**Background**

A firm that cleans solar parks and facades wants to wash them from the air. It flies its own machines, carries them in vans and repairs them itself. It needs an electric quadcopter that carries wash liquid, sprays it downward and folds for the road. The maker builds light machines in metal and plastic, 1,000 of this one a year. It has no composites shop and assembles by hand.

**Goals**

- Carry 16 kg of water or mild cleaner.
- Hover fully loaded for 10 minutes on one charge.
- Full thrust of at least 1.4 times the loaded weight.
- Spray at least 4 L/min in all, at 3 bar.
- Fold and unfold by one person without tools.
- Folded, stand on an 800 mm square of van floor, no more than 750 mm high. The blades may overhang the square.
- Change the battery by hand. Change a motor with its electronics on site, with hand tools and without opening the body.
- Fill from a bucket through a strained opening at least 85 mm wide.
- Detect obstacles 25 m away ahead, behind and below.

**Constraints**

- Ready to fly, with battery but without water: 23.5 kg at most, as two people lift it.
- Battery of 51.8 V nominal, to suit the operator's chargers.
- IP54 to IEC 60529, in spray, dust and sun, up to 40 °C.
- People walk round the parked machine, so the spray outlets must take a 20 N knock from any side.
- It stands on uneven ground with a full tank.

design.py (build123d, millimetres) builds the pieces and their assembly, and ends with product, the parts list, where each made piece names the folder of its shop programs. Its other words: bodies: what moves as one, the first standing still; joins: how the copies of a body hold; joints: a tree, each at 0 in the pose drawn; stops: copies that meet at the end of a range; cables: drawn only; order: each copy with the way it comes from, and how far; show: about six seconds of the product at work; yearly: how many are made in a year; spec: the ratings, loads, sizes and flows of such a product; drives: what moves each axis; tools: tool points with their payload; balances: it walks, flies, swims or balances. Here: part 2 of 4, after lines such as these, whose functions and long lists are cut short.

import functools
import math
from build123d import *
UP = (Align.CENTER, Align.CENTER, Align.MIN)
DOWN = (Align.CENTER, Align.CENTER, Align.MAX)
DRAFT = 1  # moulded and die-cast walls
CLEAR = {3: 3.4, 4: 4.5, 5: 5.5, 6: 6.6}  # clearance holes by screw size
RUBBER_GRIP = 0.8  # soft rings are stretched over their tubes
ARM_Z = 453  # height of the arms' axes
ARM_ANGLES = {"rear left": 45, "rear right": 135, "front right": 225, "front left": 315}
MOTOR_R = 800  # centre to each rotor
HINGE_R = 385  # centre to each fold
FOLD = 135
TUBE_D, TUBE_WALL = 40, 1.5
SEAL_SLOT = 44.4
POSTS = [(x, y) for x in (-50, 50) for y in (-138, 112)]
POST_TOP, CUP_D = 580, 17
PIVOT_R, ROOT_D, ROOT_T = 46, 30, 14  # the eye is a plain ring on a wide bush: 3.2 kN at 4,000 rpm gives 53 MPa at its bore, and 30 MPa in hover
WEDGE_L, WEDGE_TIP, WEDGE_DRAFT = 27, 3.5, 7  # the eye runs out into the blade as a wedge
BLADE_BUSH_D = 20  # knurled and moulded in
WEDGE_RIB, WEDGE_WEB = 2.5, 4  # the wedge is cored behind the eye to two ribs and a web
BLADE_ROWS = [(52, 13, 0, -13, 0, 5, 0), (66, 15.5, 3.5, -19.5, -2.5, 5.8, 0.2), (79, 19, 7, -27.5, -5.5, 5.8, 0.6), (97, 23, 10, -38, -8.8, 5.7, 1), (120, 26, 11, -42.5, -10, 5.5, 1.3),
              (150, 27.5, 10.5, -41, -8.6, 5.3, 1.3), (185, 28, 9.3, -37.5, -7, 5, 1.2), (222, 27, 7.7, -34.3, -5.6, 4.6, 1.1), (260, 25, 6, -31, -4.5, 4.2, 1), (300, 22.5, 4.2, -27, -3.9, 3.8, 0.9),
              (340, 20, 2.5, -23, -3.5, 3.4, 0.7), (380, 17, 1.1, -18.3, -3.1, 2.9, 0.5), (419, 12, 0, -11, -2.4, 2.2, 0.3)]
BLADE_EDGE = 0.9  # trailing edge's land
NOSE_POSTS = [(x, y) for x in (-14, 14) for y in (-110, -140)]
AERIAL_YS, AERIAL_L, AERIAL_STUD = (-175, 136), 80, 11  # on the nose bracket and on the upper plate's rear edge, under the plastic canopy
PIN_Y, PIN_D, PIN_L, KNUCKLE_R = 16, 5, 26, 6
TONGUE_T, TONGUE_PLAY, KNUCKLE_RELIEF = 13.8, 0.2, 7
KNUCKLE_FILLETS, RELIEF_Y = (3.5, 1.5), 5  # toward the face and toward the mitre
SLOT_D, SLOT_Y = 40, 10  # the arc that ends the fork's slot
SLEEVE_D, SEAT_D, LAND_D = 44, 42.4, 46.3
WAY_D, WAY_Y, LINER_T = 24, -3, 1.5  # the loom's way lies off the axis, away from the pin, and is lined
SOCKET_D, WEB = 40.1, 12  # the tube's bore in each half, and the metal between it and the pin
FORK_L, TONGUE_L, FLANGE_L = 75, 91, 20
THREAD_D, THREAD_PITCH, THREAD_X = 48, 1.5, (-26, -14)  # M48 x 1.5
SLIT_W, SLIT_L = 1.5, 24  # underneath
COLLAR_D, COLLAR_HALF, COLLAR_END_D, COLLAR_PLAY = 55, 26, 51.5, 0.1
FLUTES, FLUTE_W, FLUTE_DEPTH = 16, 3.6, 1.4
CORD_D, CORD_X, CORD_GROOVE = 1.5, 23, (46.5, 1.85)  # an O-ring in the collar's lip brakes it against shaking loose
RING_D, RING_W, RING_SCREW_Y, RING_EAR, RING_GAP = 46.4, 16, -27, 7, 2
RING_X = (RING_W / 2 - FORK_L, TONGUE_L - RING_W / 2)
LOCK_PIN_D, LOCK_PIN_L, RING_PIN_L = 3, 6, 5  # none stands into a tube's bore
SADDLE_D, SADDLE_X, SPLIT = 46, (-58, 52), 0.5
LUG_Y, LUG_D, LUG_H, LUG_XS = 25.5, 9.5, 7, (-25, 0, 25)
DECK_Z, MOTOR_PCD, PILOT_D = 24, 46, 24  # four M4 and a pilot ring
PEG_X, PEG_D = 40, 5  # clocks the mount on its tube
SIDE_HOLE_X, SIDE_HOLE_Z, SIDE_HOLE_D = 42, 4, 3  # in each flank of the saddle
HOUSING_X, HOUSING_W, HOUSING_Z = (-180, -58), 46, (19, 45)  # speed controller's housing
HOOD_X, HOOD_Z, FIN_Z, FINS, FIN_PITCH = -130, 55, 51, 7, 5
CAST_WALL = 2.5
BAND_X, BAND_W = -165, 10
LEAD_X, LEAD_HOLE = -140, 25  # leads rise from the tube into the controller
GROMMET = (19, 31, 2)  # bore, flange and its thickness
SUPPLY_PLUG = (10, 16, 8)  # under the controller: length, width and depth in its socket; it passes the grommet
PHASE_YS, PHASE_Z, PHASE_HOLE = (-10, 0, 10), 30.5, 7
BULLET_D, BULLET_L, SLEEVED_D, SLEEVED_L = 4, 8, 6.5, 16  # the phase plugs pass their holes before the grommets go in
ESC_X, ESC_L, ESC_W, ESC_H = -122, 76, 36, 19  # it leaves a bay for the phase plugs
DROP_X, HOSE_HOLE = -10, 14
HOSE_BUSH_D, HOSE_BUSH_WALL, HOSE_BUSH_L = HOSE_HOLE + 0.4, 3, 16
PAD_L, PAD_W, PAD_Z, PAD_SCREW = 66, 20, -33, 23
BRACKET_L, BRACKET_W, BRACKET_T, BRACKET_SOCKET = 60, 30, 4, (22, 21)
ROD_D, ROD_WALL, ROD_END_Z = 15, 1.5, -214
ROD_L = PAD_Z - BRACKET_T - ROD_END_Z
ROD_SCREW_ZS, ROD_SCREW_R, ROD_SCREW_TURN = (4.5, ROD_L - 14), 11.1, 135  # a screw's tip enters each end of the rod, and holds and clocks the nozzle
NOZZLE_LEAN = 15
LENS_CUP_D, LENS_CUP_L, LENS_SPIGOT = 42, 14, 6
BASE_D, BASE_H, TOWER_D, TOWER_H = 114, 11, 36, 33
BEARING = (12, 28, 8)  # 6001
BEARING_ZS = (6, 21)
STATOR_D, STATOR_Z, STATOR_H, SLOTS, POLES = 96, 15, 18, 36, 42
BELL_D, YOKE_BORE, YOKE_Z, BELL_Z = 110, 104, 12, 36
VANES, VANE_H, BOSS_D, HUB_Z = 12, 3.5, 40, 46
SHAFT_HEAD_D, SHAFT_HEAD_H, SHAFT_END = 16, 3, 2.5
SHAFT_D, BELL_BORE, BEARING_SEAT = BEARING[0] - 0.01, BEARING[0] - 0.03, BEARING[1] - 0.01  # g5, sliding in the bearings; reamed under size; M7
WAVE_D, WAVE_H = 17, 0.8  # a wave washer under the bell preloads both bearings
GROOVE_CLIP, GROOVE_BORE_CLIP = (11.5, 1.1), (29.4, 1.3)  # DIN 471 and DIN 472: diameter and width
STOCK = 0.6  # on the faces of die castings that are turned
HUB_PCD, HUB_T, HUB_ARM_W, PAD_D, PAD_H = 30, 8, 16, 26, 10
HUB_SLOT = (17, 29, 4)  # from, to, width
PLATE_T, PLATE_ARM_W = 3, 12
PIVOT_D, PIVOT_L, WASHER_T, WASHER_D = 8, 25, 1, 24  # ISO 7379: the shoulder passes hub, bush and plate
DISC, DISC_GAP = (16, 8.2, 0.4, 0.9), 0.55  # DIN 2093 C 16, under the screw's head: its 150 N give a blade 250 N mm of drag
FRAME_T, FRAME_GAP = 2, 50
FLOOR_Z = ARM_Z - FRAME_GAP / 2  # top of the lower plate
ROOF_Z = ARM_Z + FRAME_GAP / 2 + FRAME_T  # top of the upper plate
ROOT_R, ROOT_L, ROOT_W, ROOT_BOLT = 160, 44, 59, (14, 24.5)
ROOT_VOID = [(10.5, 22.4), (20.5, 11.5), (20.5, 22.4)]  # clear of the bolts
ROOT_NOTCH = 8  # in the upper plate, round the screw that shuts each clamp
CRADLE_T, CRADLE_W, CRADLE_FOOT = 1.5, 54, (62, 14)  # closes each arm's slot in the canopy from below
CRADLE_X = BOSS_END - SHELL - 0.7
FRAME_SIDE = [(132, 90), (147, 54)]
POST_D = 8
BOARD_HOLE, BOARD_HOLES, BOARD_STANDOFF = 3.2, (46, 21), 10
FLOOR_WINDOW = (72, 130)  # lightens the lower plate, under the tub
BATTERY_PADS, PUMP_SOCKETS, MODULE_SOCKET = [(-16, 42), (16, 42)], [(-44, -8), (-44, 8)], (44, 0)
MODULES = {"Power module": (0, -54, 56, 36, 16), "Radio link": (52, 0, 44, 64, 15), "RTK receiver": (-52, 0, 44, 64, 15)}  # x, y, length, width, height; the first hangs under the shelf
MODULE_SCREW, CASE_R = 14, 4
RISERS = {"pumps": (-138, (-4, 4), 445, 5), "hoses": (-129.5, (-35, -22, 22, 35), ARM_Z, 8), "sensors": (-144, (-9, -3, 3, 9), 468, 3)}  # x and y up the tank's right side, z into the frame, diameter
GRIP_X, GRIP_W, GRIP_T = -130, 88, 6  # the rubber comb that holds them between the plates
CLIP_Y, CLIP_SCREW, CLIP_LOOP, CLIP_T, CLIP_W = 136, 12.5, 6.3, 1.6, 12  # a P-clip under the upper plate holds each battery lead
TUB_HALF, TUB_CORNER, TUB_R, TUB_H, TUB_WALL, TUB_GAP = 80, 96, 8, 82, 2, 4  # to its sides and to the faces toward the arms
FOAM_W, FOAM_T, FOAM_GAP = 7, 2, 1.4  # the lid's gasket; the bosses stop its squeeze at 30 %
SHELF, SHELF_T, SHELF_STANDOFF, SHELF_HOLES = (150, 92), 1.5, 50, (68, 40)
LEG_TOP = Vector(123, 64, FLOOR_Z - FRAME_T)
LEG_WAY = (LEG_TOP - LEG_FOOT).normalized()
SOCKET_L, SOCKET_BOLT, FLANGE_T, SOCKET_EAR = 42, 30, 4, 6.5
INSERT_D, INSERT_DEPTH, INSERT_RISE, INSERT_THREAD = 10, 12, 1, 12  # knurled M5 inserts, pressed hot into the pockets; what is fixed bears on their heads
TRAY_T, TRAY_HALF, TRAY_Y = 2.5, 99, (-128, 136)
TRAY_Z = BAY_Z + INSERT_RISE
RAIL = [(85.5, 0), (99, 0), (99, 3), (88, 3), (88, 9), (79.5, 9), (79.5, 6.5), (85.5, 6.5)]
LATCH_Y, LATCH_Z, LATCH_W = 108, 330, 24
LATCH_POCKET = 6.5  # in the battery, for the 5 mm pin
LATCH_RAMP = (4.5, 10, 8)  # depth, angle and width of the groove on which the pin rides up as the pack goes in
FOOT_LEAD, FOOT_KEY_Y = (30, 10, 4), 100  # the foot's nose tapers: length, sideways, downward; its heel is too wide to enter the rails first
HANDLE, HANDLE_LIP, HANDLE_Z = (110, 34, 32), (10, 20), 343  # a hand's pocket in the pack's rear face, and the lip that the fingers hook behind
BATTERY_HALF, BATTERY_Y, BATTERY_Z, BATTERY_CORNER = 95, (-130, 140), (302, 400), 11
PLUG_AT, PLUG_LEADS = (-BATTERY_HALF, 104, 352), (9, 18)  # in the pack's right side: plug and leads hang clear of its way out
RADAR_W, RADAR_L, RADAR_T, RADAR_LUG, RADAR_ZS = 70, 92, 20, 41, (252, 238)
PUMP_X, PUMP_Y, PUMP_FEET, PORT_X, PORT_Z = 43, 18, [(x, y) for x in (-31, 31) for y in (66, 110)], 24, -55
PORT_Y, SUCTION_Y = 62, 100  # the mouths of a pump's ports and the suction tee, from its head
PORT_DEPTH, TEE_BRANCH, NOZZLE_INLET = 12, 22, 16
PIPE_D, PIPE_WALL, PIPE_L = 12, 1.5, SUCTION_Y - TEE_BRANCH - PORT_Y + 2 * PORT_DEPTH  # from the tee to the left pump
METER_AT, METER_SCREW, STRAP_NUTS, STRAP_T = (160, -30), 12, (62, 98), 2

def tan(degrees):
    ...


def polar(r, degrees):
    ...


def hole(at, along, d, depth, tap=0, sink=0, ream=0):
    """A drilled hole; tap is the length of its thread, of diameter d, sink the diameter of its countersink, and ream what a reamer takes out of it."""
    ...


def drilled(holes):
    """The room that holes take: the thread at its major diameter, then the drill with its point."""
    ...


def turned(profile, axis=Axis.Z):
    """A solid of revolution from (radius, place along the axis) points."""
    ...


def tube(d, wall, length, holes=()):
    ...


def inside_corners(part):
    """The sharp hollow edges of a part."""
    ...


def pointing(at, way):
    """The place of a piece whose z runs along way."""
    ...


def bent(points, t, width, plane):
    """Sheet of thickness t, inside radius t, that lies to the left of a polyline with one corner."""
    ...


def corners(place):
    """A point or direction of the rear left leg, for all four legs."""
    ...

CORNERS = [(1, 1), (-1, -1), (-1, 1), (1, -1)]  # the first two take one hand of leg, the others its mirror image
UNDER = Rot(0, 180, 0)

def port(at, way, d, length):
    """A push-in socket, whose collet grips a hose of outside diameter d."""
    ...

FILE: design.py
def strap_outline():
    x0, x1 = STRAP_NUTS[0] - 10, METER_AT[0] + METER_SCREW + 7
    with BuildSketch() as flat:
        with Locations(((x0 + x1) / 2, 0)):
            SlotOverall(x1 - x0, 18)
        with Locations(*[(x, 0) for x in STRAP_NUTS]):
            Circle(CLEAR[5] / 2, mode=Mode.SUBTRACT)
        with Locations(*[(METER_AT[0] + x, 0) for x in (-METER_SCREW, METER_SCREW)]):
            Circle(CLEAR[3] / 2, mode=Mode.SUBTRACT)
    return flat.sketch


def make_meter_strap():
    with BuildPart() as strap:
        extrude(strap_outline(), amount=STRAP_T)
    return strap.part


def make_flow_meter():
    with BuildPart() as meter:
        Cylinder(20, 26, align=DOWN)
        chamfer(meter.edges(), 2)
        add([port((0, way * 17, -15), (0, way, 0), 12, 20) for way in (1, -1)])
        with Locations((0, 0, -15)):
            Cylinder(3, 60, rotation=(90, 0, 0), mode=Mode.SUBTRACT)
        with Locations((-METER_SCREW, 0), (METER_SCREW, 0)):
            Cylinder(1.5, 8, align=DOWN, mode=Mode.SUBTRACT)
    return meter.part


def make_pump():
    with BuildPart() as pump:
        with BuildSketch():  # foot plate
            with Locations((0, 88)):
                RectangleRounded(76, 60, 7)
            with Locations(*PUMP_FEET):
                Circle(CLEAR[5] / 2, mode=Mode.SUBTRACT)
        extrude(amount=-3)
        with BuildSketch(Plane.XZ):  # head, with the diaphragm and valves
            with Locations((0, -3)):
                RectangleRounded(62, 60, 9, align=(Align.CENTER, Align.MAX))
        extrude(amount=-44)
        with Locations(pointing((0, 44, -22), (0, 1, 0))):  # motor
            Cylinder(20, 79, align=UP)
        add([port((x, 43, PORT_Z), (0, 1, 0), d, PORT_Y - 43) for x, d in ((PORT_X, 12), (-PORT_X, 8))])
    return pump.part


def make_suction_tee():
    with BuildPart() as tee:
        Cylinder(8.5, 30, rotation=(0, 90, 0))
        add([port((way * 14, 0, 0), (way, 0, 0), PIPE_D, 14) for way in (1, -1)] + [port((0, 0, 0), (0, -1, 0), PIPE_D, TEE_BRANCH)])
        Cylinder(3, 40, rotation=(0, 90, 0), mode=Mode.SUBTRACT)
        with Locations(pointing((0, 0, 0), (0, -1, 0))):
            Cylinder(3, 20, align=UP, mode=Mode.SUBTRACT)
    return tee.part


def make_suction_pipe():
    return tube(PIPE_D, PIPE_WALL, PIPE_L)


def make_radar():
    with BuildPart() as radar:
        with BuildSketch(Plane.XY.offset(INSERT_RISE + 4)):
            RectangleRounded(RADAR_W, RADAR_L, 4)
        extrude(amount=RADAR_T)
        chamfer(radar.edges().group_by(Axis.Z)[-1], 2)
        with BuildSketch(Plane.XY.offset(INSERT_RISE)):
            SlotOverall(2 * RADAR_LUG + 13, 13)
            with Locations((-RADAR_LUG, 0), (RADAR_LUG, 0)):
                Circle(CLEAR[5] / 2, mode=Mode.SUBTRACT)
        extrude(amount=10)
        with Locations(pointing((RADAR_W / 2, 27, 11), (1, 0, 0))):  # pressure vent
            Cylinder(4, 8, align=UP)
    return radar.part


def make_battery():
    (y0, y1), (z0, z1), floor = BATTERY_Y, BATTERY_Z, TRAY_Z + TRAY_T
    middle, length = (y0 + y1) / 2, y1 - y0
    with BuildPart() as pack:
        with BuildSketch(Plane.XY.offset(z0)) as plan:
            with Locations((0, middle)):
                Rectangle(2 * BATTERY_HALF, length)
            chamfer(plan.vertices(), BATTERY_CORNER)
        extrude(amount=z1 - z0)
        chamfer(pack.edges().group_by(Axis.Z)[-1], 2)
        with BuildSketch(Plane.XZ.offset(-TRAY_Y[0])):  # the foot, which runs under the rails
            foot = [(RAIL[0][0] - 0.3, floor), (RAIL[0][0] - 0.3, floor + RAIL[-1][1] - 0.2), (RAIL[-2][0] - 0.3, floor + RAIL[-1][1] - 0.2), (RAIL[-2][0] - 0.3, z0)]
            Polygon(*foot, *[(-x, z) for x, z in foot[::-1]], align=None)
        extrude(amount=TRAY_Y[0] - TRAY_Y[1])
        lead, sideways, downward = FOOT_LEAD
        (edge, _), (_, flange), (neck, _) = foot[:3]
        for side in (1, -1):  # its nose finds the rails
            with BuildSketch(Plane.XY.offset(floor)):
                Polygon(*[(side * x, y) for x, y in ((edge - sideways, TRAY_Y[0]), (edge, TRAY_Y[0]), (edge, TRAY_Y[0] + lead))][::side], align=None)
            extrude(amount=z0 - floor, mode=Mode.SUBTRACT)
            with BuildSketch(Plane.YZ.offset(side * neck)):
                Polygon((TRAY_Y[0], flange - 2 * downward), (TRAY_Y[0] + lead, flange), (TRAY_Y[0], flange), align=None)
            extrude(amount=side * sideways, mode=Mode.SUBTRACT)
        with Locations((0, FOOT_KEY_Y, floor)):  # its heel
            Box(2 * RAIL[3][0] + 8, y1 - BATTERY_CORNER - FOOT_KEY_Y, z0 - floor, align=(Align.CENTER, Align.MIN, Align.MIN))
        with BuildSketch(Plane.YZ.offset(-100)):  # the foot clears the bend of the tray's stop
            Polygon((TRAY_Y[0], floor), (TRAY_Y[0] + 3, floor), (TRAY_Y[0], floor + 3), align=None)
        extrude(amount=200, mode=Mode.SUBTRACT)
        for y, way in ((y0, 1), (y1, -1)):  # shallow panels in the ends
            with BuildSketch(Plane.XZ.offset(-y)):
                Polygon((-42, 372), (42, 372), (52, 396), (-52, 396), align=None)
                Polygon((-50, z0), (50, z0), (42, 317), (-42, 317), align=None)
            extrude(amount=-way * 1.5, mode=Mode.SUBTRACT)
        for side in (1, -1):  # grooves and panels in the sides
            with BuildSketch(Plane.YZ.offset(side * BATTERY_HALF)):
                with Locations((middle, z0 + 14), (middle, z1 - 14)):
                    Rectangle(length - 30, 9)
                with Locations(*[(middle + y, (z0 + z1) / 2 + 3) for y in (-88, -28, 32)]):
                    RectangleRounded(52, 40, 4)
            extrude(amount=-side * 4, taper=15, mode=Mode.SUBTRACT)
        with Locations(*[(sx * (BATTERY_HALF - BATTERY_CORNER / 2), middle + sy * (length - BATTERY_CORNER) / 2, (z0 + z1) / 2) for sx, sy in CORNERS]):
            Cylinder(6, z1 - z0 - 16, mode=Mode.SUBTRACT)  # scallops for the case's screws
        with Locations(*[(sx * (BATTERY_HALF - BATTERY_CORNER / 2 - 2), middle + sy * ((length - BATTERY_CORNER) / 2 - 2), (z0 + z1) / 2) for sx, sy in CORNERS]):
            Cylinder(2, z1 - z0 - 10, mode=Mode.SUBTRACT)  # and the screws' seats
        depth, angle, width = LATCH_RAMP
        with BuildSketch(Plane.XY.offset(LATCH_Z)):
            start = y0 + BATTERY_CORNER + 2
            Polygon((BATTERY_HALF - depth, y0), (BATTERY_HALF, y0), (BATTERY_HALF, start + depth / tan(angle)), (BATTERY_HALF - depth, start), align=None)
        extrude(amount=width / 2, both=True, mode=Mode.SUBTRACT)
        (width, high, depth), (lip, reach) = HANDLE, HANDLE_LIP
        with BuildSketch(Plane.XZ.offset(-y1)):
            with Locations((0, HANDLE_Z)):
                RectangleRounded(width, high, 8)
        extrude(amount=depth, mode=Mode.SUBTRACT)
        with BuildSketch(Plane.XZ.offset(lip - y1)):
            with Locations((0, HANDLE_Z + reach / 2)):
                RectangleRounded(width, high + reach, 8)
        extrude(amount=depth - lip, mode=Mode.SUBTRACT)
        with Locations(pointing((BATTERY_HALF, LATCH_Y, LATCH_Z), (1, 0, 0))):
            Cylinder(LATCH_POCKET / 2, 6, align=DOWN, mode=Mode.SUBTRACT)
        with Locations(PLUG_AT):
            Box(24, 34, 16, mode=Mode.SUBTRACT)  # socket
    return pack.part


def make_battery_plug():
    with BuildPart() as plug:
        Box(34.04, 24, 16.04)
        with Locations((0, 13, 0)):
            Box(40, 26, 26)
        fillet(plug.edges().filter_by(Axis.Z).group_by(Axis.Y)[-1], 4)
    return plug.part


# ---------------------------------------------------------------- blades

def blade_section(row):
    """Points of the upper face, the lower face and the mean line, from the leading edge back."""
    r, y0, z0, y1, z1, thick, camber = row
    upper, lower, mean = [], [], []
    for u in (0, 0.03, 0.1, 0.25, 0.45, 0.7, 1):
        half = (thick - BLADE_EDGE) * 1.3 * math.sqrt(u) * (1 - u) + BLADE_EDGE / 2
        y, z = y0 + (y1 - y0) * u, z0 + (z1 - z0) * u + 4 * camber * u * (1 - u)
        upper.append((y, z + half)), lower.append((y, z - half)), mean.append((y, z))
    return upper, lower, mean


def wedge_plan(inset=0):
    """The hull of two circles: one just inside the eye, one at the wedge's tip."""
    r, tip, x = ROOT_D / 2 - 1.5 - inset, WEDGE_TIP - inset, WEDGE_L - WEDGE_TIP
    angle = math.degrees(math.acos((r - tip) / x))
    (x0, y0), (x1, y1) = polar(r, angle), polar(tip, angle)
    with BuildSketch() as plan:
        Circle(r)
        Polygon((x0, -y0), (x + x1, -y1), (x + x1, y1), (x0, y0), align=None)
        with Locations((x, 0)):
            Circle(tip)
    return plan.sketch


def make_blade_ccw():
    """Blades are weighed on their bushes and go to a rotor in threes whose moments match within 15 g mm."""
    with BuildPart() as blade:
        for row in BLADE_ROWS:
            upper, lower, _ = blade_section(row)
            with BuildSketch(Plane.YZ.offset(row[0] - PIVOT_R)):
                with BuildLine():
                    Spline(*upper)
                    Line(upper[-1], lower[-1])
                    Spline(*lower[::-1])
                    Line(lower[0], upper[0])
                make_face()
        loft()
        with BuildSketch():  # the eye
            Circle(ROOT_D / 2)
        extrude(amount=ROOT_T / 2, both=True, taper=2 * DRAFT)
        extrude(wedge_plan(), amount=ROOT_T / 2, both=True, taper=WEDGE_DRAFT)
        with BuildSketch(mode=Mode.PRIVATE) as pocket:
            add(wedge_plan(WEDGE_RIB))
            Circle(ROOT_D / 2 - 0.4, mode=Mode.SUBTRACT)
            fillet(pocket.vertices().group_by(Axis.X)[0], 0.8)
        for side in (Plane.XY, Plane.XY.rotated((180, 0, 0))):
            extrude(side.offset(WEDGE_WEB / 2) * pocket.sketch, amount=ROOT_T / 2, taper=-2 * DRAFT, mode=Mode.SUBTRACT)
        split(bisect_by=Plane.YZ.offset(0.1 - ROOT_D / 2))  # a land for the gate
        Cylinder(BLADE_BUSH_D / 2, ROOT_T, mode=Mode.SUBTRACT)
    return blade.part


def make_blade_cw():
    with BuildPart() as blade:
        add(mirror(make_blade_ccw(), Plane.XZ, mode=Mode.PRIVATE))
    return blade.part


def make_blade_bush():
    return tube(BLADE_BUSH_D, (BLADE_BUSH_D - PIVOT_D - 0.03) / 2, ROOT_T)


# ---------------------------------------------------------------- arm tubes and fold

INNER_START, INNER_END = ROOT_R - ROOT_L / 2 - 2, HINGE_R - WEB - LINER_T
OUTER_START, OUTER_END = HINGE_R + WEB + LINER_T, MOTOR_R + SADDLE_X[1]


def tube_hole(r, start, d, side=1):
    """A hole in a tube's top (side 1) or bottom wall. A tube lies along z with its top toward -x."""
    return hole((-side * TUBE_D / 2, 0, r - start), (side, 0, 0), d, TUBE_WALL + d / 4)


INNER_HOLES = [tube_hole(r, INNER_START, LOCK_PIN_D) for r in (ROOT_R, HINGE_R + RING_X[0])]
OUTER_HOLES = [tube_hole(HINGE_R + RING_X[1], OUTER_START, LOCK_PIN_D), tube_hole(MOTOR_R + LEAD_X, OUTER_START, LEAD_HOLE),
               tube_hole(MOTOR_R + PEG_X, OUTER_START, PEG_D + 0.2), tube_hole(MOTOR_R + DROP_X, OUTER_START, HOSE_HOLE, -1)]


def make_inner_tube():
    return tube(TUBE_D, TUBE_WALL, INNER_END - INNER_START, INNER_HOLES)


def make_outer_tube():
    return tube(TUBE_D, TUBE_WALL, OUTER_END - OUTER_START, OUTER_HOLES)


def socket_profile(length):
    """Inside of a hinge half, from the tube's end toward the pin: (radius, distance from the pin)."""
    return [(SOCKET_D / 2 + 0.4, length), (SOCKET_D / 2, length - 0.7), (SOCKET_D / 2, WEB), (0, WEB), (0, -KNUCKLE_R)]


def way_hole(way):
    return hole((-way * KNUCKLE_R, WAY_Y, 0), (way, 0, 0), WAY_D, KNUCKLE_R + WEB + 1)


FORK_OUTSIDE = [(LAND_D / 2, -KNUCKLE_R), (LAND_D / 2, -THREAD_X[1] - 0.85), (THREAD_D / 2, -THREAD_X[1]), (THREAD_D / 2, -THREAD_X[0]), (SLEEVE_D / 2, -THREAD_X[0]),
                (SLEEVE_D / 2, FORK_L - RING_W), (SEAT_D / 2, FORK_L - RING_W), (SEAT_D / 2, FORK_L - 0.3), (SEAT_D / 2 - 0.3, FORK_L)]
TONGUE_OUTSIDE = [(LAND_D / 2, -KNUCKLE_R), (LAND_D / 2, FLANGE_L - 0.2), (LAND_D / 2 - 0.2, FLANGE_L), (SLEEVE_D / 2, FLANGE_L), (SLEEVE_D / 2, TONGUE_L - RING_W - 1.2),
                  (SLEEVE_D / 2 - 0.4, TONGUE_L - RING_W), (SEAT_D / 2, TONGUE_L - RING_W), (SEAT_D / 2, TONGUE_L - 0.3), (SEAT_D / 2 - 0.3, TONGUE_L)]


def knuckle_outline(way):
    """A hinge half from above: its face, its knuckle and the mitre on which the folded arm stops. way: -1 the fork, 1 the tongue."""
    reach = 40
    with BuildSketch() as plan:
        Polygon(*[(0, -30), (way * 100, -30), (way * 100, PIN_Y + reach / tan(FOLD / 2)), (way * reach, PIN_Y + reach / tan(FOLD / 2)), (0, PIN_Y)][::way], align=None)
        with Locations((0, PIN_Y)):
            Circle(KNUCKLE_R)
        for corner, r in zip(((0, PIN_Y - KNUCKLE_R, 0), (way * KNUCKLE_R, PIN_Y + 2, 0)), KNUCKLE_FILLETS):
            fillet(plan.vertices().sort_by_distance(corner)[0], r)
    return plan.sketch


def hinge_half(outside, length, way):
    with BuildPart() as half:
        add(turned([(r, way * x) for r, x in outside + socket_profile(length)], Axis.X))
        extrude(knuckle_outline(way), amount=30, both=True, mode=Mode.INTERSECT)
        with BuildSketch():
            with Locations((way * length, 0)):
                SlotOverall(2 * SLIT_L, SLIT_W)
        extrude(amount=-SLEEVE_D, mode=Mode.SUBTRACT)
        add(drilled([hole((way * (length - RING_W / 2), 0, SEAT_D / 2), (0, 0, -1), LOCK_PIN_D, 3), way_hole(way)]), mode=Mode.SUBTRACT)
    return half.part


def make_hinge_fork():
    with BuildPart() as fork:
        add(hinge_half(FORK_OUTSIDE, FORK_L, -1))
        with BuildSketch():
            with Locations((SLOT_D / 2 - KNUCKLE_RELIEF, SLOT_Y + SLOT_D / 2)):
                SlotCenterToCenter(SLOT_D, SLOT_D, rotation=90)
        extrude(amount=(TONGUE_T + TONGUE_PLAY) / 2, both=True, mode=Mode.SUBTRACT)
        with Locations((0, PIN_Y)):
            Cylinder(PIN_D / 2 - 0.01, 50, mode=Mode.SUBTRACT)
    return fork.part


def make_hinge_tongue():
    with BuildPart() as tongue:
        add(hinge_half(TONGUE_OUTSIDE, TONGUE_L, 1))
        with BuildSketch(Plane.XY.offset(TONGUE_T / 2), Plane.XY.offset(-TONGUE_T / 2 - 30)):
            with Locations((KNUCKLE_RELIEF, RELIEF_Y)):
                RectangleRounded(30, 30, KNUCKLE_FILLETS[0], align=(Align.MAX, Align.MIN))
        extrude(amount=30, mode=Mode.SUBTRACT)
        with Locations((0, PIN_Y)):
            Cylinder(PIN_D / 2 - 0.01, 50, mode=Mode.SUBTRACT)  # tight on the spring pin, whose drag of 3 N m keeps a folded arm folded
    return tongue.part


LINER_L = LINER_T + WEB - 0.3  # it stops short of the joint's face


def make_fold_liner():
    """A sleeve with round mouths, on a flange that the tube's end traps in the socket."""
    with BuildPart() as liner:
        Cylinder(TUBE_D / 2 - 0.1, LINER_T, align=UP)
        with Locations((0, WAY_Y)):
            Cone(WAY_D / 2 - 0.17, WAY_D / 2 - 0.29, LINER_L, align=UP)
            Cone(WAY_D / 2 - LINER_T + 0.1, WAY_D / 2 - LINER_T - 0.1, LINER_L, align=UP, mode=Mode.SUBTRACT)
        for mouth in (0, -1):
            fillet(liner.edges().group_by(Axis.Z)[mouth].sort_by(SortBy.LENGTH)[0], LINER_T - 0.4)
    return liner.part


COLLAR_INSIDE = [(THREAD_D / 2 + 0.4, -COLLAR_HALF), (THREAD_D / 2, -COLLAR_HALF + 0.4), (THREAD_D / 2, THREAD_X[1]), (THREAD_D / 2 + 0.2, THREAD_X[1]), (THREAD_D / 2 + 0.2, THREAD_X[1] + 3.15),
                 ((LAND_D + COLLAR_PLAY) / 2, THREAD_X[1] + 3.15), ((LAND_D + COLLAR_PLAY) / 2, FLANGE_L), (SLEEVE_D / 2 + 0.1, FLANGE_L), (SLEEVE_D / 2 + 0.1, COLLAR_HALF)]
COLLAR_OUTSIDE = [(COLLAR_END_D / 2 - 1.5, COLLAR_HALF), (COLLAR_END_D / 2, COLLAR_HALF - 1.5), (COLLAR_END_D / 2, COLLAR_HALF - 5), (COLLAR_D / 2 + 0.5, COLLAR_HALF - 7.25),
                  (COLLAR_D / 2 + 0.5, -COLLAR_HALF + 3.25), (COLLAR_END_D / 2, -COLLAR_HALF + 1), (COLLAR_END_D / 2, -COLLAR_HALF)]


def collar_section():
    with BuildSketch() as section:
        Circle(COLLAR_D / 2)
        Circle(SLEEVE_D / 2 - 0.5, mode=Mode.SUBTRACT)
        with PolarLocations(COLLAR_D / 2 - FLUTE_DEPTH + FLUTE_W / 2, FLUTES):
            Circle(FLUTE_W / 2, mode=Mode.SUBTRACT)
    return section.sketch


def make_collar():
    with BuildPart() as collar:
        extrude(collar_section(), amount=COLLAR_HALF, both=True)
        add(turned(COLLAR_INSIDE + COLLAR_OUTSIDE), mode=Mode.INTERSECT)
        with Locations((0, 0, CORD_X)):
            Cylinder(CORD_GROOVE[0] / 2, CORD_GROOVE[1], mode=Mode.SUBTRACT)
    return collar.part


def make_o_ring():
    with BuildPart() as ring:
        Torus((SLEEVE_D + CORD_D) / 2, CORD_D / 2)
    return ring.part


RING_HOLES = [hole((-RING_EAR, RING_SCREW_Y, 0), (1, 0, 0), CLEAR[4], RING_EAR - RING_GAP / 2 + 0.3), hole((RING_EAR, RING_SCREW_Y, 0), (-1, 0, 0), 4, RING_EAR + 2, RING_EAR + 1),
              hole((-RING_D / 2, 0, 0), (1, 0, 0), LOCK_PIN_D, 4)]


def ring_casting():
    """Along z, with its top toward -x."""
    with BuildPart() as ring:
        with BuildSketch() as plan:
            Circle(RING_D / 2)
            with Locations((0, RING_SCREW_Y + 3)):
                RectangleRounded(2 * RING_EAR, 16, 2.5)
            fillet(plan.vertices().filter_by(lambda v: abs(math.hypot(v.X, v.Y) - RING_D / 2) < 0.01 and v.Y < -10), 2)
        extrude(amount=RING_W / 2, both=True, taper=0.6)
        with BuildSketch():
            Circle(SEAT_D / 2)
            with Locations((0, RING_SCREW_Y)):
                Rectangle(RING_GAP, 16)
        extrude(amount=RING_W / 2, both=True, taper=-0.6, mode=Mode.SUBTRACT)
    return ring.part


def make_clamp_ring():
    with BuildPart() as ring:
        add(ring_casting())
        add(drilled(RING_HOLES), mode=Mode.SUBTRACT)
    return ring.part


# ---------------------------------------------------------------- motor mount

def half_clamp(x0, x1, lugs):
    """Half a sleeve on the arm's tube, above the split, with a screw lug on each side at each x; not yet bored."""
    with BuildPart() as clamp:
        with Locations(((x0 + x1) / 2, 0, 0)):
            Cylinder(SADDLE_D / 2, x1 - x0, rotation=(0, 90, 0))
        split(bisect_by=Plane.XY.offset(SPLIT))
        for x, way in ((x0, -1), (x1, 1)):
            split(bisect_by=Plane((x, 0, SPLIT), z_dir=(way, 0, tan(DRAFT))), keep=Keep.BOTTOM)
        with BuildSketch(Plane.XY.offset(SPLIT)):
            with Locations(*[(x, 0) for x in lugs]):
                SlotCenterToCenter(2 * LUG_Y, LUG_D, rotation=90)
        extrude(amount=LUG_H, taper=2 * DRAFT)
    return clamp.part


def tube_room():
    return Rot(0, 90, 0) * Solid.make_cylinder(TUBE_D / 2, 600, Plane.XY.offset(-300))


def lug_holes(xs, tapped):
    return [hole((x, y, SPLIT), (0, 0, 1), 4, LUG_H + 3, LUG_H + 2) if tapped else hole((x, y, SPLIT), (0, 0, 1), CLEAR[4], LUG_H + 1) for x in xs for y in (-LUG_Y, LUG_Y)]


MOTOR_SCREWS = [polar(MOTOR_PCD / 2, 45 + 90 * k) for k in range(4)]
MOTOR_SEAT_Z = DECK_Z - 4  # where the motor screws' heads bear
MOUNT_HOLES = lug_holes((*LUG_XS, BAND_X), True) + [hole((HOUSING_X[1], y, PHASE_Z), (-1, 0, 0), PHASE_HOLE, 5) for y in PHASE_YS]
MOUNT_HOLES += [hole((SIDE_HOLE_X, side * SADDLE_D / 2, SIDE_HOLE_Z), (0, -side, 0), SIDE_HOLE_D, 5) for side in (1, -1)]
ESC_Z = HOUSING_Z[1] - CAST_WALL - ESC_H


def housing(inset):
    """The controller's housing and its hood; with an inset, the room under them."""
    (x0, x1), z1 = HOUSING_X, HOUSING_Z[1]
    with BuildPart() as box:
        with BuildSketch(Plane.XY.offset(SPLIT)):
            with Locations(((x0 + x1) / 2, 0)):
                RectangleRounded(x1 - x0 - 2 * inset, HOUSING_W - 2 * inset, 5 - inset)
        extrude(amount=z1 - SPLIT - inset, taper=1.5 * DRAFT)
        with BuildSketch(Plane.XY.offset(z1 - inset)):
            with Locations(((x0 + HOOD_X) / 2 + 1.5, 0)):
                Rectangle(HOOD_X - x0 - 6 - 1.2 * inset, HOUSING_W - 7 - 1.2 * inset)
        extrude(amount=HOOD_Z - z1, taper=28)
    return box.part


def housing_windows():
    """Where the housing's walls stop short, above the tube: all but the band's legs and the end by the motor."""
    with BuildPart() as windows:
        with BuildSketch(Plane.XZ):
            for x0, x1 in ((HOUSING_X[0] - 30, BAND_X - BAND_W / 2), (BAND_X + BAND_W / 2, HOUSING_X[1] - 6)):
                with Locations(((x0 + x1) / 2, SPLIT)):
                    Trapezoid(x1 - x0, HOUSING_Z[0] - SPLIT, 90 - 2 * DRAFT, align=(Align.CENTER, Align.MIN))
        extrude(amount=60, both=True)
    return windows.part


def housing_room():
    with BuildPart() as room:
        add(housing(CAST_WALL))
        with BuildSketch(Plane.XZ):  # the bulkhead that sits on the tube
            with Locations((BAND_X, HOOD_Z)):
                Trapezoid(4, HOOD_Z, 90 - DRAFT, rotation=180, align=(Align.CENTER, Align.MIN))
        extrude(amount=HOUSING_W, both=True, mode=Mode.SUBTRACT)
    return room.part


def motor_screw_pockets():
    return [Pos(x, y) * turned([(0, 0), (4.3, 0), (3.9, MOTOR_SEAT_Z), (2.35, MOTOR_SEAT_Z), (2.25, DECK_Z), (0, DECK_Z)]) for x, y in MOTOR_SCREWS]

@functools.cache
def mount_casting():
    (x0, x1), z1 = HOUSING_X, HOUSING_Z[1]
    with BuildPart() as mount:
        add(half_clamp(SADDLE_X[0] - 2, SADDLE_X[1], LUG_XS))
        add(housing(0) - housing_windows())
        with BuildSketch(Plane.XY.offset(SPLIT)):
            with Locations((BAND_X, 0)):
                SlotCenterToCenter(2 * LUG_Y, LUG_D - 1, rotation=90)
        extrude(amount=LUG_H, taper=2 * DRAFT)
        with BuildSketch(Plane.XY.offset(DECK_Z)):  # the motor's deck
            with Locations(*MOTOR_SCREWS):
                Circle(6)
            for turn in (45, -45):
                Rectangle(MOTOR_PCD, 4, rotation=turn)
            Circle(PILOT_D / 2 + 3)
        extrude(amount=SPLIT - DECK_Z, taper=-DRAFT)
        with Locations((0, 0, DECK_Z)):
            Cone(PILOT_D / 2 - 0.1, PILOT_D / 2 - 0.4, 2, align=UP)
            Cone(PILOT_D / 2 - 2.5, PILOT_D / 2 - 2.2, 2, align=UP, mode=Mode.SUBTRACT)
        with BuildSketch(Plane.XY.offset(z1)):
            with Locations(*[((HOOD_X + x1) / 2 - 6, (k - FINS // 2) * FIN_PITCH) for k in range(FINS)]):
                Rectangle(x1 - HOOD_X - 2, 2.2)
        extrude(amount=FIN_Z - z1, taper=3 * DRAFT)
        add(housing_room(), mode=Mode.SUBTRACT)
        add(tube_room(), mode=Mode.SUBTRACT)
        add(motor_screw_pockets(), mode=Mode.SUBTRACT)
        with Locations((PEG_X, 0, TUBE_D / 2 + 0.5)):
            Cone(PEG_D / 2 - 0.2, PEG_D / 2, 2, align=DOWN)
    return mount.part


def make_motor_mount():
    with BuildPart() as mount:
        add(mount_casting())
        add(drilled(MOUNT_HOLES), mode=Mode.SUBTRACT)
    return mount.part


CAP_HOLES = lug_holes(LUG_XS, False) + [hole((DROP_X + x, 0, -PAD_Z), (0, 0, -1), 4, 10.2, 8, 5.8) for x in (-PAD_SCREW, PAD_SCREW)]


def cap_casting():
    """Drawn with its pad up."""
    with BuildPart() as cap:
        add(half_clamp(*SADDLE_X, LUG_XS))
        with BuildSketch(Plane.XY.offset(-PAD_Z)):
            with Locations((DROP_X, 0)):
                RectangleRounded(PAD_L, PAD_W, 4)
                RectangleRounded(PAD_L - 4, PAD_W - 4, 2, mode=Mode.SUBTRACT)
            with Locations((DROP_X - PAD_SCREW, 0), (DROP_X + PAD_SCREW, 0)):
                Circle(3.7)
                Rectangle(2, PAD_W - 2)
        extrude(amount=PAD_Z + 18, taper=-1.5 * DRAFT)
        add(tube_room(), mode=Mode.SUBTRACT)
        fillet(inside_corners(cap.part), 0.6)
        with Locations((DROP_X, 0, SADDLE_D / 2)):
            Cone(HOSE_HOLE / 2 - 0.25, HOSE_HOLE / 2, 6, align=DOWN, mode=Mode.SUBTRACT)
    return cap.part


def make_mount_cap():
    with BuildPart() as cap:
        add(cap_casting())
        add(drilled(CAP_HOLES), mode=Mode.SUBTRACT)
    return cap.part


BAND_HOLES = lug_holes([0], False)


def band_casting():
    with BuildPart() as band:
        add(half_clamp(-BAND_W / 2, BAND_W / 2, [0]))
        add(tube_room(), mode=Mode.SUBTRACT)
    return band.part


def make_band():
    with BuildPart() as band:
        add(band_casting())
        add(drilled(BAND_HOLES), mode=Mode.SUBTRACT)
    return band.part


def make_hose_bush():
    return tube(HOSE_BUSH_D, HOSE_BUSH_WALL, HOSE_BUSH_L)


def make_lead_grommet():
    """As it sits in the tube's curved wall; the tube lies along x."""
    bore, flange, lip = GROMMET
    with BuildPart() as grommet:
        with BuildSketch(Plane.YZ):
            Circle(TUBE_D / 2 + lip)
            Circle(TUBE_D / 2 - TUBE_WALL - lip, mode=Mode.SUBTRACT)
        extrude(amount=flange, both=True)
        Cylinder(flange / 2, TUBE_D, align=UP, mode=Mode.INTERSECT)
        with BuildPart(mode=Mode.SUBTRACT):
            add(Rot(0, 90, 0) * Pos(0, 0, -flange) * tube(TUBE_D, TUBE_WALL, 2 * flange))
            Cylinder(LEAD_HOLE / 2, TUBE_D, align=UP, mode=Mode.SUBTRACT)
        Cylinder(bore / 2, TUBE_D, align=UP, mode=Mode.SUBTRACT)
    return grommet.part


def make_speed_controller():
    with BuildPart() as unit:
        with BuildSketch():
            RectangleRounded(ESC_L, ESC_W, 3)
        extrude(amount=ESC_H)
        with BuildSketch():  # socket for the supply, the signal and the lamp
            with Locations((LEAD_X - ESC_X, 0)):
                RectangleRounded(*SUPPLY_PLUG[:2], 2)
        extrude(amount=SUPPLY_PLUG[2], mode=Mode.SUBTRACT)
        with Locations(*[pointing((ESC_L / 2, y, PHASE_Z - ESC_Z), (1, 0, 0)) for y in PHASE_YS]):
            Cylinder(BULLET_D / 2, BULLET_L, align=DOWN, mode=Mode.SUBTRACT)
    return unit.part


def make_supply_plug():
    length, width, depth = SUPPLY_PLUG
    with BuildPart() as plug:
        with BuildSketch():
            RectangleRounded(length + 0.04, width + 0.04, 2)
        extrude(amount=depth, both=True)
    return plug.part


def make_phase_plug():
    return turned([(0, -BULLET_L), (BULLET_D / 2 + 0.02, -BULLET_L), (BULLET_D / 2 + 0.02, 0), (SLEEVED_D / 2, 0), (SLEEVED_D / 2, SLEEVED_L), (0, SLEEVED_L)])


def grommet(hole_d, wall, lip, ways):
    """A rubber plug in a wall whose outer face is z = 0; ways are (diameter, x, y)."""
    r = hole_d / 2
    with BuildPart() as plug:
        add(turned([(0, -wall - lip), (r + lip / 2, -wall - lip), (r + lip, -wall), (r, -wall), (r, 0), (r + lip, 0), (r + lip / 2, lip), (0, lip)]))
        for d, x, y in ways:
            with Locations((x, y)):
                Cylinder(d / 2, 2 * (wall + lip), mode=Mode.SUBTRACT)
    return plug.part


def make_phase_grommet():
    return grommet(PHASE_HOLE, CAST_WALL, 1.2, [(4.5, 0, 0)])


BRACKET_HOLES = [hole((*polar(ROD_SCREW_R, turn), BRACKET_T + ROD_L - ROD_SCREW_ZS[1]), (*polar(-1, turn), 0), 3, 6, 4.6) for turn in (ROD_SCREW_TURN, -ROD_SCREW_TURN)]  # one for each hand of arm
ROD_HOLES = [hole((-ROD_D / 2, 0, z), (1, 0, 0), 3.1, 3) for z in ROD_SCREW_ZS]


def bracket_moulding():
    """Drawn with its socket up."""
    d, length = BRACKET_SOCKET
    with BuildPart() as bracket:
        with BuildSketch():
            RectangleRounded(BRACKET_L, BRACKET_W, 4)
        extrude(amount=BRACKET_T, taper=DRAFT)
        with Locations((0, 0, BRACKET_T)):
            Cone(d / 2 + 0.3, d / 2 - 0.1, length, align=UP)
        with BuildSketch(Plane.XY.offset(BRACKET_T)):
            Rectangle(33, 2.8)
            Rectangle(2.8, BRACKET_W - 2)
        extrude(amount=length - 2, taper=DRAFT)
        with BuildSketch(Plane.XY.offset(BRACKET_T)):  # beams beside the screws
            with GridLocations(0, 13, 1, 2):
                Rectangle(BRACKET_L - 4, 2.8)
        extrude(amount=8, taper=DRAFT)
        fillet(inside_corners(bracket.part), 0.8)
        with Locations((0, 0, BRACKET_T)):
            Cone(ROD_D / 2 + 0.03, ROD_D / 2 + 0.23, length, align=UP, mode=Mode.SUBTRACT)
        Cone(6, 6.1, BRACKET_T, align=UP, mode=Mode.SUBTRACT)
        with Locations((-PAD_SCREW, 0), (PAD_SCREW, 0)):
            Cone(2.25, 2.35, BRACKET_T, align=UP, mode=Mode.SUBTRACT)
    return bracket.part


def make_nozzle_bracket():
    with BuildPart() as bracket:
        add(bracket_moulding())
        add(drilled(BRACKET_HOLES), mode=Mode.SUBTRACT)
    return bracket.part


def make_drop_rod():
    return tube(ROD_D, ROD_WALL, ROD_L, ROD_HOLES)


NOZZLE = Rot(0, -NOZZLE_LEAN, 0)  # the body below its elbow, which leans toward +x
VALVE = NOZZLE * pointing((0, 0, -44), (1, 0, 0))
TIP = NOZZLE * Pos(0, 0, -68) * UNDER


def make_nozzle_body():
    with BuildPart() as body:
        Cylinder(8.5, 9, align=UP)
        Sphere(8.5)
        with Locations(NOZZLE):
            Cylinder(8.2, 27, align=DOWN)
            Cylinder(7.5, 74, align=DOWN)
            with Locations((0, 0, -28)):
                Box(9, 30, 6)
            with Locations((0, 0, -44)):
                Sphere(10)
        with Locations(VALVE):
            Cylinder(11, 20, align=UP)
        with Locations(pointing((0, 0, ROD_SCREW_ZS[0]), (-1, 0, 0))):  # boss of the lock screw
            Cylinder(3.5, ROD_SCREW_R, align=UP)
            Cylinder(1.5, ROD_SCREW_R, align=UP, mode=Mode.SUBTRACT)
        Cylinder(ROD_D / 2 + 0.03, 9, align=UP, mode=Mode.SUBTRACT)
        add(port((0, 0, 0), (0, 0, 1), 8, NOZZLE_INLET))  # the hose is plugged in, and freed, with the nozzle drawn down out of the rod
        Sphere(3.5, mode=Mode.SUBTRACT)
        with Locations(NOZZLE):
            Cylinder(3, 74, align=DOWN, mode=Mode.SUBTRACT)
    return body.part


def make_valve_cap():
    with BuildPart() as cap:
        add(turned([(11, 10), (15, 10), (15, 24), (13, 28), (9, 29), (8.5, 38), (6, 41), (1.5, 41), (1.5, 39), (0, 39), (0, 20), (11, 20)]))
        with Locations((0, 0, 17)):
            with PolarLocations(15, 6):
                Box(2, 2, 12)
    return cap.part


def make_tip_cap():
    with BuildPart() as cap:
        add(turned([(7.5, 0), (13.5, 0), (13.5, 12), (11, 14), (10.5, 20), (5, 20), (4, 23), (0.6, 23), (0.6, 6), (7.5, 6)]))
        with Locations((0, 0, 10)):
            with PolarLocations(13.5, 2, 90):
                Box(6, 2.5, 18)
        with Locations((0, 0, 23)):
            Box(12, 1.4, 3, mode=Mode.SUBTRACT)  # the fan's slot lies across the line of flight
    return cap.part


def make_lamp_lens():
    r, bore = LENS_CUP_D / 2, TUBE_D / 2 - TUBE_WALL - 0.05
    with BuildPart() as lens:
        add(turned([(bore - 1.8, -LENS_SPIGOT), (bore - 0.2, -LENS_SPIGOT), (bore, 0), (r - 1, 0), (r - 1.5, LENS_CUP_L - 4), (r - 5, LENS_CUP_L), (0, LENS_CUP_L), (0, LENS_CUP_L - 2.5),
                    (bore - 4, LENS_CUP_L - 2.5), (bore - 3.6, 3), (bore - 2, 3)]))
        with BuildSketch():
            with PolarLocations(r - 1.2, 12):
                Rectangle(2.6, 2.2)
        extrude(amount=LENS_CUP_L - 5, taper=2 * DRAFT)
        fillet([edge for edge in inside_corners(lens.part) if edge.center().Z > 3.5], 0.6)
    return lens.part


def make_arm_lamp():
    return turned([(0, -1), (16, -1), (16, 3), (8, 3), (7, 7), (4, 9.5), (0, 10)])


# ---------------------------------------------------------------- motor and hub

BASE_HOLES = [hole((x, y, 0), (0, 0, 1), 4, 11.5, 9) for x, y in MOTOR_SCREWS]
CLIP_Z = BEARING_ZS[1] + BEARING[2]  # the bore circlip, above the upper bearing
BASE_BORE = [(PILOT_D / 2, 0), (PILOT_D / 2, BEARING_ZS[0]), (BEARING_SEAT / 2, BEARING_ZS[0]), (BEARING_SEAT / 2, TOWER_H - 0.5), (BEARING_SEAT / 2 + 0.5, TOWER_H)]
BASE_TOWER = [(TOWER_D / 2 - 0.5, TOWER_H), (TOWER_D / 2, TOWER_H - 0.5), (TOWER_D / 2, STATOR_Z), (32, STATOR_Z)]


@functools.cache
def base_casting():
    r, tower, bore = BASE_D / 2, TOWER_D / 2 + STOCK, BEARING[1] / 2 - STOCK
    with BuildPart() as base:
        add(turned([(PILOT_D / 2 - STOCK + 0.1, 0), (r, 0), (r - 0.3, BASE_H), (r - 2.5, BASE_H), (r - 3, CAST_WALL + 1), (r - 4, CAST_WALL), (tower + 1.6, CAST_WALL), (tower + 0.6, CAST_WALL + 1),
                    (tower - 0.2, TOWER_H), (bore + 0.2, TOWER_H), (bore - 0.5, BEARING_ZS[0] + STOCK), (PILOT_D / 2 - STOCK - 0.2, BEARING_ZS[0] + STOCK)]))
        with BuildSketch(Plane.XY.offset(CAST_WALL)):  # screw bosses, on which the stator seats
            with PolarLocations(MOTOR_PCD / 2 - 1.5, 4, 45):
                SlotOverall(11.5, 8)
        extrude(amount=STATOR_Z + STOCK - CAST_WALL, taper=1.5 * DRAFT)
        with Locations((0, 0, CAST_WALL)):  # air inlets
            with PolarLocations(42, 8, 22.5):
                Cone(7.4, 7.5, CAST_WALL, align=DOWN, mode=Mode.SUBTRACT)
        with BuildSketch(Plane.XY.offset(4)):  # notch for the phase leads
            with Locations((-r, 0)):
                Rectangle(14, 2 * PHASE_YS[-1] + 7)
        extrude(amount=BASE_H, taper=-3 * DRAFT, mode=Mode.SUBTRACT)
    return base.part


def make_motor_base():
    with BuildPart() as base:
        add(base_casting())
        add(turned([(0, -1), (PILOT_D / 2, -1), *BASE_BORE[1:], *BASE_TOWER, (32, 40), (0, 40)]), mode=Mode.SUBTRACT)
        with Locations((0, 0, CLIP_Z)):
            Cylinder(GROOVE_BORE_CLIP[0] / 2, GROOVE_BORE_CLIP[1], align=UP, mode=Mode.SUBTRACT)
        add(drilled(BASE_HOLES), mode=Mode.SUBTRACT)
    return base.part


def make_stator():
    with BuildPart() as stator:
        with BuildSketch():
            Circle(STATOR_D / 2)
            Circle(TOWER_D / 2 + 0.02, mode=Mode.SUBTRACT)
            with PolarLocations(STATOR_D / 2, SLOTS, 5):
                Rectangle(3, 2, mode=Mode.SUBTRACT)
        extrude(amount=STATOR_H)
        Cone(TOWER_D / 2 + 0.6, TOWER_D / 2, 0.6, align=UP, mode=Mode.SUBTRACT)
        add(turned([(35, -2), (45, -2), (46, 0), (46, STATOR_H), (45, STATOR_H + 2), (35, STATOR_H + 2), (34, STATOR_H), (34, 0)]))  # windings
        with PolarLocations(27.5, 4):
            Cylinder(5, STATOR_H, align=UP, mode=Mode.SUBTRACT)
    return stator.part


def make_magnet_ring():
    with BuildPart() as ring:
        add(tube(BELL_D, (BELL_D - YOKE_BORE) / 2, BELL_Z - YOKE_Z))
        chamfer(ring.edges().filter_by(GeomType.CIRCLE), 0.4)
        with BuildSketch(Plane.XY.offset(STATOR_Z - YOKE_Z)):
            with PolarLocations(STATOR_D / 4 + YOKE_BORE / 4 + 0.5, POLES):
                Rectangle((YOKE_BORE - STATOR_D) / 2, 6)
        extrude(amount=STATOR_H - 0.5)
    return ring.part


HUB_SCREWS = [polar(HUB_PCD / 2, 60 + 120 * k) for k in range(3)]
BELL_TOP, BELL_NOSE = HUB_Z - BELL_Z, CLIP_Z + WAVE_H - BELL_Z  # from the yoke's top edge
BELL_HOLES = [hole((x, y, BELL_TOP), (0, 0, -1), 4, BELL_TOP + 1, BELL_TOP) for x, y in HUB_SCREWS]
SPIGOT_D, SPIGOT_L = YOKE_BORE - 0.06, 3


@functools.cache
def bell_casting():
    r, roof = BELL_D / 2, VANE_H + CAST_WALL
    with BuildPart() as bell:
        add(turned([(5.5, BELL_NOSE - STOCK), (8.4, BELL_NOSE - STOCK), (9.5, VANE_H - 1), (10.5, VANE_H), (r, VANE_H), (r - 0.1, roof - 1), (r - 1.2, roof), (BOSS_D / 2 + 1, roof), (BOSS_D / 2, BELL_TOP + STOCK), (5.2, BELL_TOP + STOCK)]))
        with BuildSketch(Plane.XY.offset(VANE_H)):  # fan vanes
            with PolarLocations((r + 20) / 2, VANES, 15):
                Rectangle(r - 24, 2.2)
        extrude(amount=-VANE_H + 0.3, taper=3 * DRAFT)
        with BuildSketch(Plane.XY.offset(VANE_H)):  # feet, which are turned to fit the yoke
            with PolarLocations(r - 3.1, VANES, 15):
                Rectangle(6, 7)
        extrude(amount=-VANE_H - SPIGOT_L, taper=2 * DRAFT)
    return bell.part


def make_bell():
    """With its shaft and magnets it is balanced to G6.3, by epoxy putty between the vanes."""
    with BuildPart() as bell:
        add(bell_casting())
        split(bisect_by=Plane.XY.offset(BELL_TOP), keep=Keep.BOTTOM)  # the hub's seat is faced square to the bore
        add(turned([(SPIGOT_D / 2, 0), (60, 0), (60, -10), (SPIGOT_D / 2, -10)]), mode=Mode.SUBTRACT)
        add(turned([(0, -10), (12, -10), (12, BELL_NOSE), (BELL_BORE / 2, BELL_NOSE), (BELL_BORE / 2, 12), (0, 12)]), mode=Mode.SUBTRACT)
        add(drilled(BELL_HOLES), mode=Mode.SUBTRACT)
    return bell.part


SHAFT = [(SHAFT_D / 2 - 0.4, SHAFT_END), (SHAFT_D / 2, SHAFT_END + 0.8), (SHAFT_D / 2, HUB_Z), (SHAFT_HEAD_D / 2 - 0.02, HUB_Z), (SHAFT_HEAD_D / 2 - 0.02, HUB_Z + SHAFT_HEAD_H)]
SHAFT_GROOVES = (BEARING_ZS[0], HUB_Z)  # upper flanks of the circlip's groove and of the relief under the head


def make_shaft():
    with BuildPart() as shaft:
        add(turned([(0, SHAFT_END), *SHAFT, (0, HUB_Z + SHAFT_HEAD_H)]))
        for z in SHAFT_GROOVES:
            add(Pos(0, 0, z - GROOVE_CLIP[1]) * tube(SHAFT_D, (SHAFT_D - GROOVE_CLIP[0]) / 2, GROOVE_CLIP[1]), mode=Mode.SUBTRACT)
    return shaft.part


SPACER_D, SPACER_BORE, SPACER_L = BEARING[1] - 0.2, 24, BEARING_ZS[1] - BEARING_ZS[0] - BEARING[2]


def make_spacer():
    return tube(SPACER_D, (SPACER_D - SPACER_BORE) / 2, SPACER_L)


def star(hub_d, arm_w):
    """Three arms with round ends and a slot in each."""
    with BuildSketch() as plan:
        Circle(hub_d / 2)
        with PolarLocations(PIVOT_R / 2, 3):
            Rectangle(PIVOT_R, arm_w)
        with PolarLocations(PIVOT_R, 3):
            Circle(PAD_D / 2)
        flanks = [Vector(*polar(1, turn)) for turn in range(30, 390, 60)]
        fillet(plan.vertices().filter_by(lambda v: any(abs(Vector(v).dot(flank) - arm_w / 2) < 0.01 for flank in flanks)), 5.5)
        with PolarLocations(sum(HUB_SLOT[:2]) / 2, 3):
            SlotOverall(HUB_SLOT[1] - HUB_SLOT[0], HUB_SLOT[2], mode=Mode.SUBTRACT)
    return plan.sketch


HEAD_BORE, HEAD_SEAT = DISC[0] + 1, PAD_H + ROOT_T + 2 * WASHER_T + PLATE_T + DISC_GAP - PIVOT_L  # of the pivot screws and their springs, in the hub
PLATE_HOLES = [hole((*polar(PIVOT_R, turn), PLATE_T), (0, 0, -1), PIVOT_D + 0.03, PLATE_T + 1, ream=0.23) for turn in (0, 120, 240)]


def make_hub():
    with BuildPart() as hub:
        extrude(star(BOSS_D, HUB_ARM_W), amount=HUB_T)
        with PolarLocations(PIVOT_R, 3):
            Cylinder(PAD_D / 2, PAD_H, align=UP)
            Cylinder(PIVOT_D / 2 + 0.015, PAD_H, align=UP, mode=Mode.SUBTRACT)
            Cylinder(HEAD_BORE / 2, HEAD_SEAT, align=UP, mode=Mode.SUBTRACT)
        Cylinder(SHAFT_HEAD_D / 2 + 0.01, HUB_T, align=UP, mode=Mode.SUBTRACT)
        with Locations(*HUB_SCREWS):
            Cylinder(CLEAR[4] / 2, HUB_T, align=UP, mode=Mode.SUBTRACT)
    return hub.part


def make_hub_plate():
    with BuildPart() as plate:
        extrude(star(PLATE_ARM_W, PLATE_ARM_W), amount=PLATE_T)
        add(drilled(PLATE_HOLES), mode=Mode.SUBTRACT)
    return plate.part


# ---------------------------------------------------------------- centre frame

ARMS = [Rot(0, 0, angle) * Pos(0, 0, ARM_Z) for angle in ARM_ANGLES.values()]
ROOT_BOLTS = [(arm * Pos(ROOT_R + x, y)).position for arm in ARMS for x in (-ROOT_BOLT[0], ROOT_BOLT[0]) for y in (-ROOT_BOLT[1], ROOT_BOLT[1])]
LEG_LEAN = math.degrees(math.acos(LEG_WAY.Z))
SOCKETS = [Plane(top, x_dir=(-way.X, -way.Y, 0), z_dir=(0, 0, 1)).location for top, way in zip(corners(LEG_TOP), corners(LEG_WAY))]  # x points the way that the leg leans
SHARED = Plane(SOCKETS[0]).to_local_coords(ROOT_BOLTS[0])  # a root bolt holds each leg socket too
SOCKET_SCREWS = [(SHARED.X, SHARED.Y), (SHARED.X, -SHARED.Y), (-20, 0)]
SOCKET_LAND = SOCKET_SCREWS[2][0] - SOCKET_EAR + 0.5
SOCKET_BOLTS = [p for place in SOCKETS for x, y in SOCKET_SCREWS for p in [(place * Pos(x, y)).position] if all(math.hypot(p.X - b.X, p.Y - b.Y) > 1 for b in ROOT_BOLTS)]
ROOT_DOWELS = [(arm * Pos(ROOT_R + x, 0)).position for arm in ARMS for x in (-ROOT_BOLT[0], ROOT_BOLT[0])]
TOP_SCREWS, FOOT_SCREWS = ([(arm * Pos(ROOT_R, y)).position for arm in ARMS] for y in (ROOT_BOLT[1], -ROOT_BOLT[1]))  # one shuts a clamp on its arm, the other fixes it to the lower plate
BOARD_POSTS, SHELF_POSTS = ([(sx * x, sy * y) for sx, sy in CORNERS] for x, y in (BOARD_HOLES, SHELF_HOLES))
MODULE_SCREWS = [(x + dx * (length > width), y + dx * (length < width)) for x, y, length, width, _ in MODULES.values() for dx in (-MODULE_SCREW, MODULE_SCREW)]
CLIP_SCREWS = [(x + math.copysign(CLIP_SCREW, x), CLIP_Y) for x, _ in BATTERY_PADS]


def tub_plan(grow=0):
    with BuildSketch() as plan:
        Rectangle(2 * (TUB_HALF + grow), 2 * (TUB_HALF + grow))
        Rectangle(2 * (TUB_CORNER + grow), 2 * (TUB_CORNER + grow), rotation=45, mode=Mode.INTERSECT)
        fillet(plan.vertices(), TUB_R + grow)
    return plan.sketch


def frame_outline(holes):
    """holes: (diameter, places)."""
    quarter = [*FRAME_SIDE[::-1], *[tuple((ARMS[0] * Pos(ROOT_R + ROOT_L / 2, y)).position)[:2] for y in (-ROOT_W / 2, ROOT_W / 2)]]
    half = [(x, -y) for x, y in quarter[::-1]] + quarter
    with BuildSketch() as plan:
        Polygon(*half, *[(-x, -y) for x, y in half], align=None)
        fillet(plan.vertices(), 4)
        for d, places in [(CLEAR[4], ROOT_BOLTS), (LOCK_PIN_D, ROOT_DOWELS), *holes]:
            with Locations(*[(x, y) for x, y, *_ in places]):
                Circle(d / 2, mode=Mode.SUBTRACT)
    return plan.sketch


def lower_outline():
    with BuildSketch() as plan:
        add(frame_outline([(CLEAR[4], SOCKET_BOLTS + FOOT_SCREWS), (CLEAR[3], BOARD_POSTS + SHELF_POSTS)]))
        RectangleRounded(*FLOOR_WINDOW, 12, mode=Mode.SUBTRACT)
    return plan.sketch


def upper_outline():
    with BuildSketch() as plan:
        add(frame_outline([(CLEAR[6], [(0, AERIAL_YS[1])]), (CLEAR[5], CLIP_SCREWS), (CLEAR[4], POSTS), (CLEAR[3], NOSE_POSTS)]))
        add(tub_plan(TUB_GAP), mode=Mode.SUBTRACT)
        with Locations(*[Rot(0, 0, angle) * Pos(ROOT_R, ROOT_BOLT[1]) for angle in ARM_ANGLES.values()]):
            SlotCenterPoint((0, ROOT_NOTCH), (0, 0), ROOT_NOTCH, mode=Mode.SUBTRACT)
    return plan.sketch


def make_lower_plate():
    with BuildPart() as plate:
        extrude(lower_outline(), amount=FRAME_T)
    return plate.part


def make_upper_plate():
    with BuildPart() as plate:
        extrude(upper_outline(), amount=FRAME_T)
    return plate.part


ROOT_HOLES = [hole((x, y, FRAME_GAP / 2), (0, 0, -1), CLEAR[4], FRAME_GAP / 2) for x in (-ROOT_BOLT[0], ROOT_BOLT[0]) for y in (-ROOT_BOLT[1], ROOT_BOLT[1])]
ROOT_HOLES += [hole((x, 0, FRAME_GAP / 2), (0, 0, -1), LOCK_PIN_D, 7) for x in (-ROOT_BOLT[0], 0, ROOT_BOLT[0])]  # two dowels, and the tube's pin
ROOT_HOLES += [hole((0, ROOT_BOLT[1], FRAME_GAP / 2), (0, 0, -1), CLEAR[4], FRAME_GAP / 2), hole((0, -ROOT_BOLT[1], SPLIT), (0, 0, 1), 4, 15, 12)]


def root_section():
    with BuildSketch() as section:
        with Locations((0, SPLIT)):
            Rectangle(ROOT_W, FRAME_GAP / 2 - SPLIT, align=(Align.CENTER, Align.MIN))
        Circle(TUBE_D / 2, mode=Mode.SUBTRACT)
        for side in (1, -1):
            Polygon(*[(side * y, z) for y, z in ROOT_VOID][::side], align=None, mode=Mode.SUBTRACT)
        fillet(section.vertices().filter_by(lambda v: abs(v.X) > 1), 0.6)
    return section.sketch


def make_root_clamp():
    with BuildPart() as clamp:
        with BuildSketch(Plane.YZ):
            add(root_section())
        extrude(amount=ROOT_L / 2, both=True)
        add(drilled(ROOT_HOLES), mode=Mode.SUBTRACT)
    return clamp.part


CRADLE_Z, CRADLE_START = -FRAME_GAP / 2 - FRAME_T - CRADLE_T, ROOT_R + ROOT_BOLT[0] - CRADLE_FOOT[1] / 2


def cradle_plan(end):
    """The cradle from above, out to x = end."""
    (width, length), x = CRADLE_FOOT, CRADLE_START
    with BuildSketch() as plan:
        half = [(x, width / 2), (x + length, width / 2), (x + length + 8, CRADLE_W / 2), (end, CRADLE_W / 2)]
        Polygon(*[(u, -v) for u, v in half], *half[::-1], align=None)
        fillet(plan.vertices().group_by(Axis.X)[0], 3)
        with Locations(*[(ROOT_R + ROOT_BOLT[0], side * ROOT_BOLT[1]) for side in (1, -1)]):
            Circle(CLEAR[4] / 2, mode=Mode.SUBTRACT)
    return plan.sketch


def make_seal_cradle():
    with BuildPart() as cradle:
        add(bent([(CRADLE_START, CRADLE_Z), (CRADLE_X, CRADLE_Z), (CRADLE_X, 0)], CRADLE_T, CRADLE_FOOT[0], Plane.XZ))
        extrude(cradle_plan(CRADLE_X + 1), amount=FRAME_GAP, both=True, mode=Mode.INTERSECT)
        with Locations((CRADLE_X, 0)):
            Cylinder(SEAL_SLOT / 2, 4 * CRADLE_T, rotation=(0, 90, 0), mode=Mode.SUBTRACT)
    return cradle.part


def grip_outline():
    """With y up from the arms' level; each cable is pressed in through a slit."""
    with BuildSketch() as comb:
        RectangleRounded(GRIP_W, FRAME_GAP + RUBBER_GRIP, 2)
        for _, lanes, z, d in RISERS.values():
            with Locations(*[(y, z - ARM_Z) for y in lanes]):
                Circle(d / 2, mode=Mode.SUBTRACT)
                Rectangle(0.4 * d, FRAME_GAP, align=(Align.CENTER, Align.MIN if z > ARM_Z else Align.MAX), mode=Mode.SUBTRACT)
    return comb.sketch


def make_cable_grip():
    with BuildPart() as grip:
        extrude(grip_outline(), amount=GRIP_T)
    return grip.part


POST_L = POST_TOP - ROOF_Z
POST_HOLES = [hole((0, 0, z), (0, 0, way), 4, 13, 10) for z, way in ((0, 1), (POST_L, -1))]


def make_post():
    with BuildPart() as post:
        Cylinder(POST_D / 2, POST_L, align=UP)
        add(drilled(POST_HOLES), mode=Mode.SUBTRACT)
    return post.part


TUB_FLOOR, TUB_TOP = FLOOR_Z + TUB_WALL, FLOOR_Z + TUB_H
BOARD_Z, SHELF_Z, LID_Z = TUB_FLOOR + BOARD_STANDOFF, TUB_FLOOR + SHELF_STANDOFF, TUB_TOP + FOAM_GAP
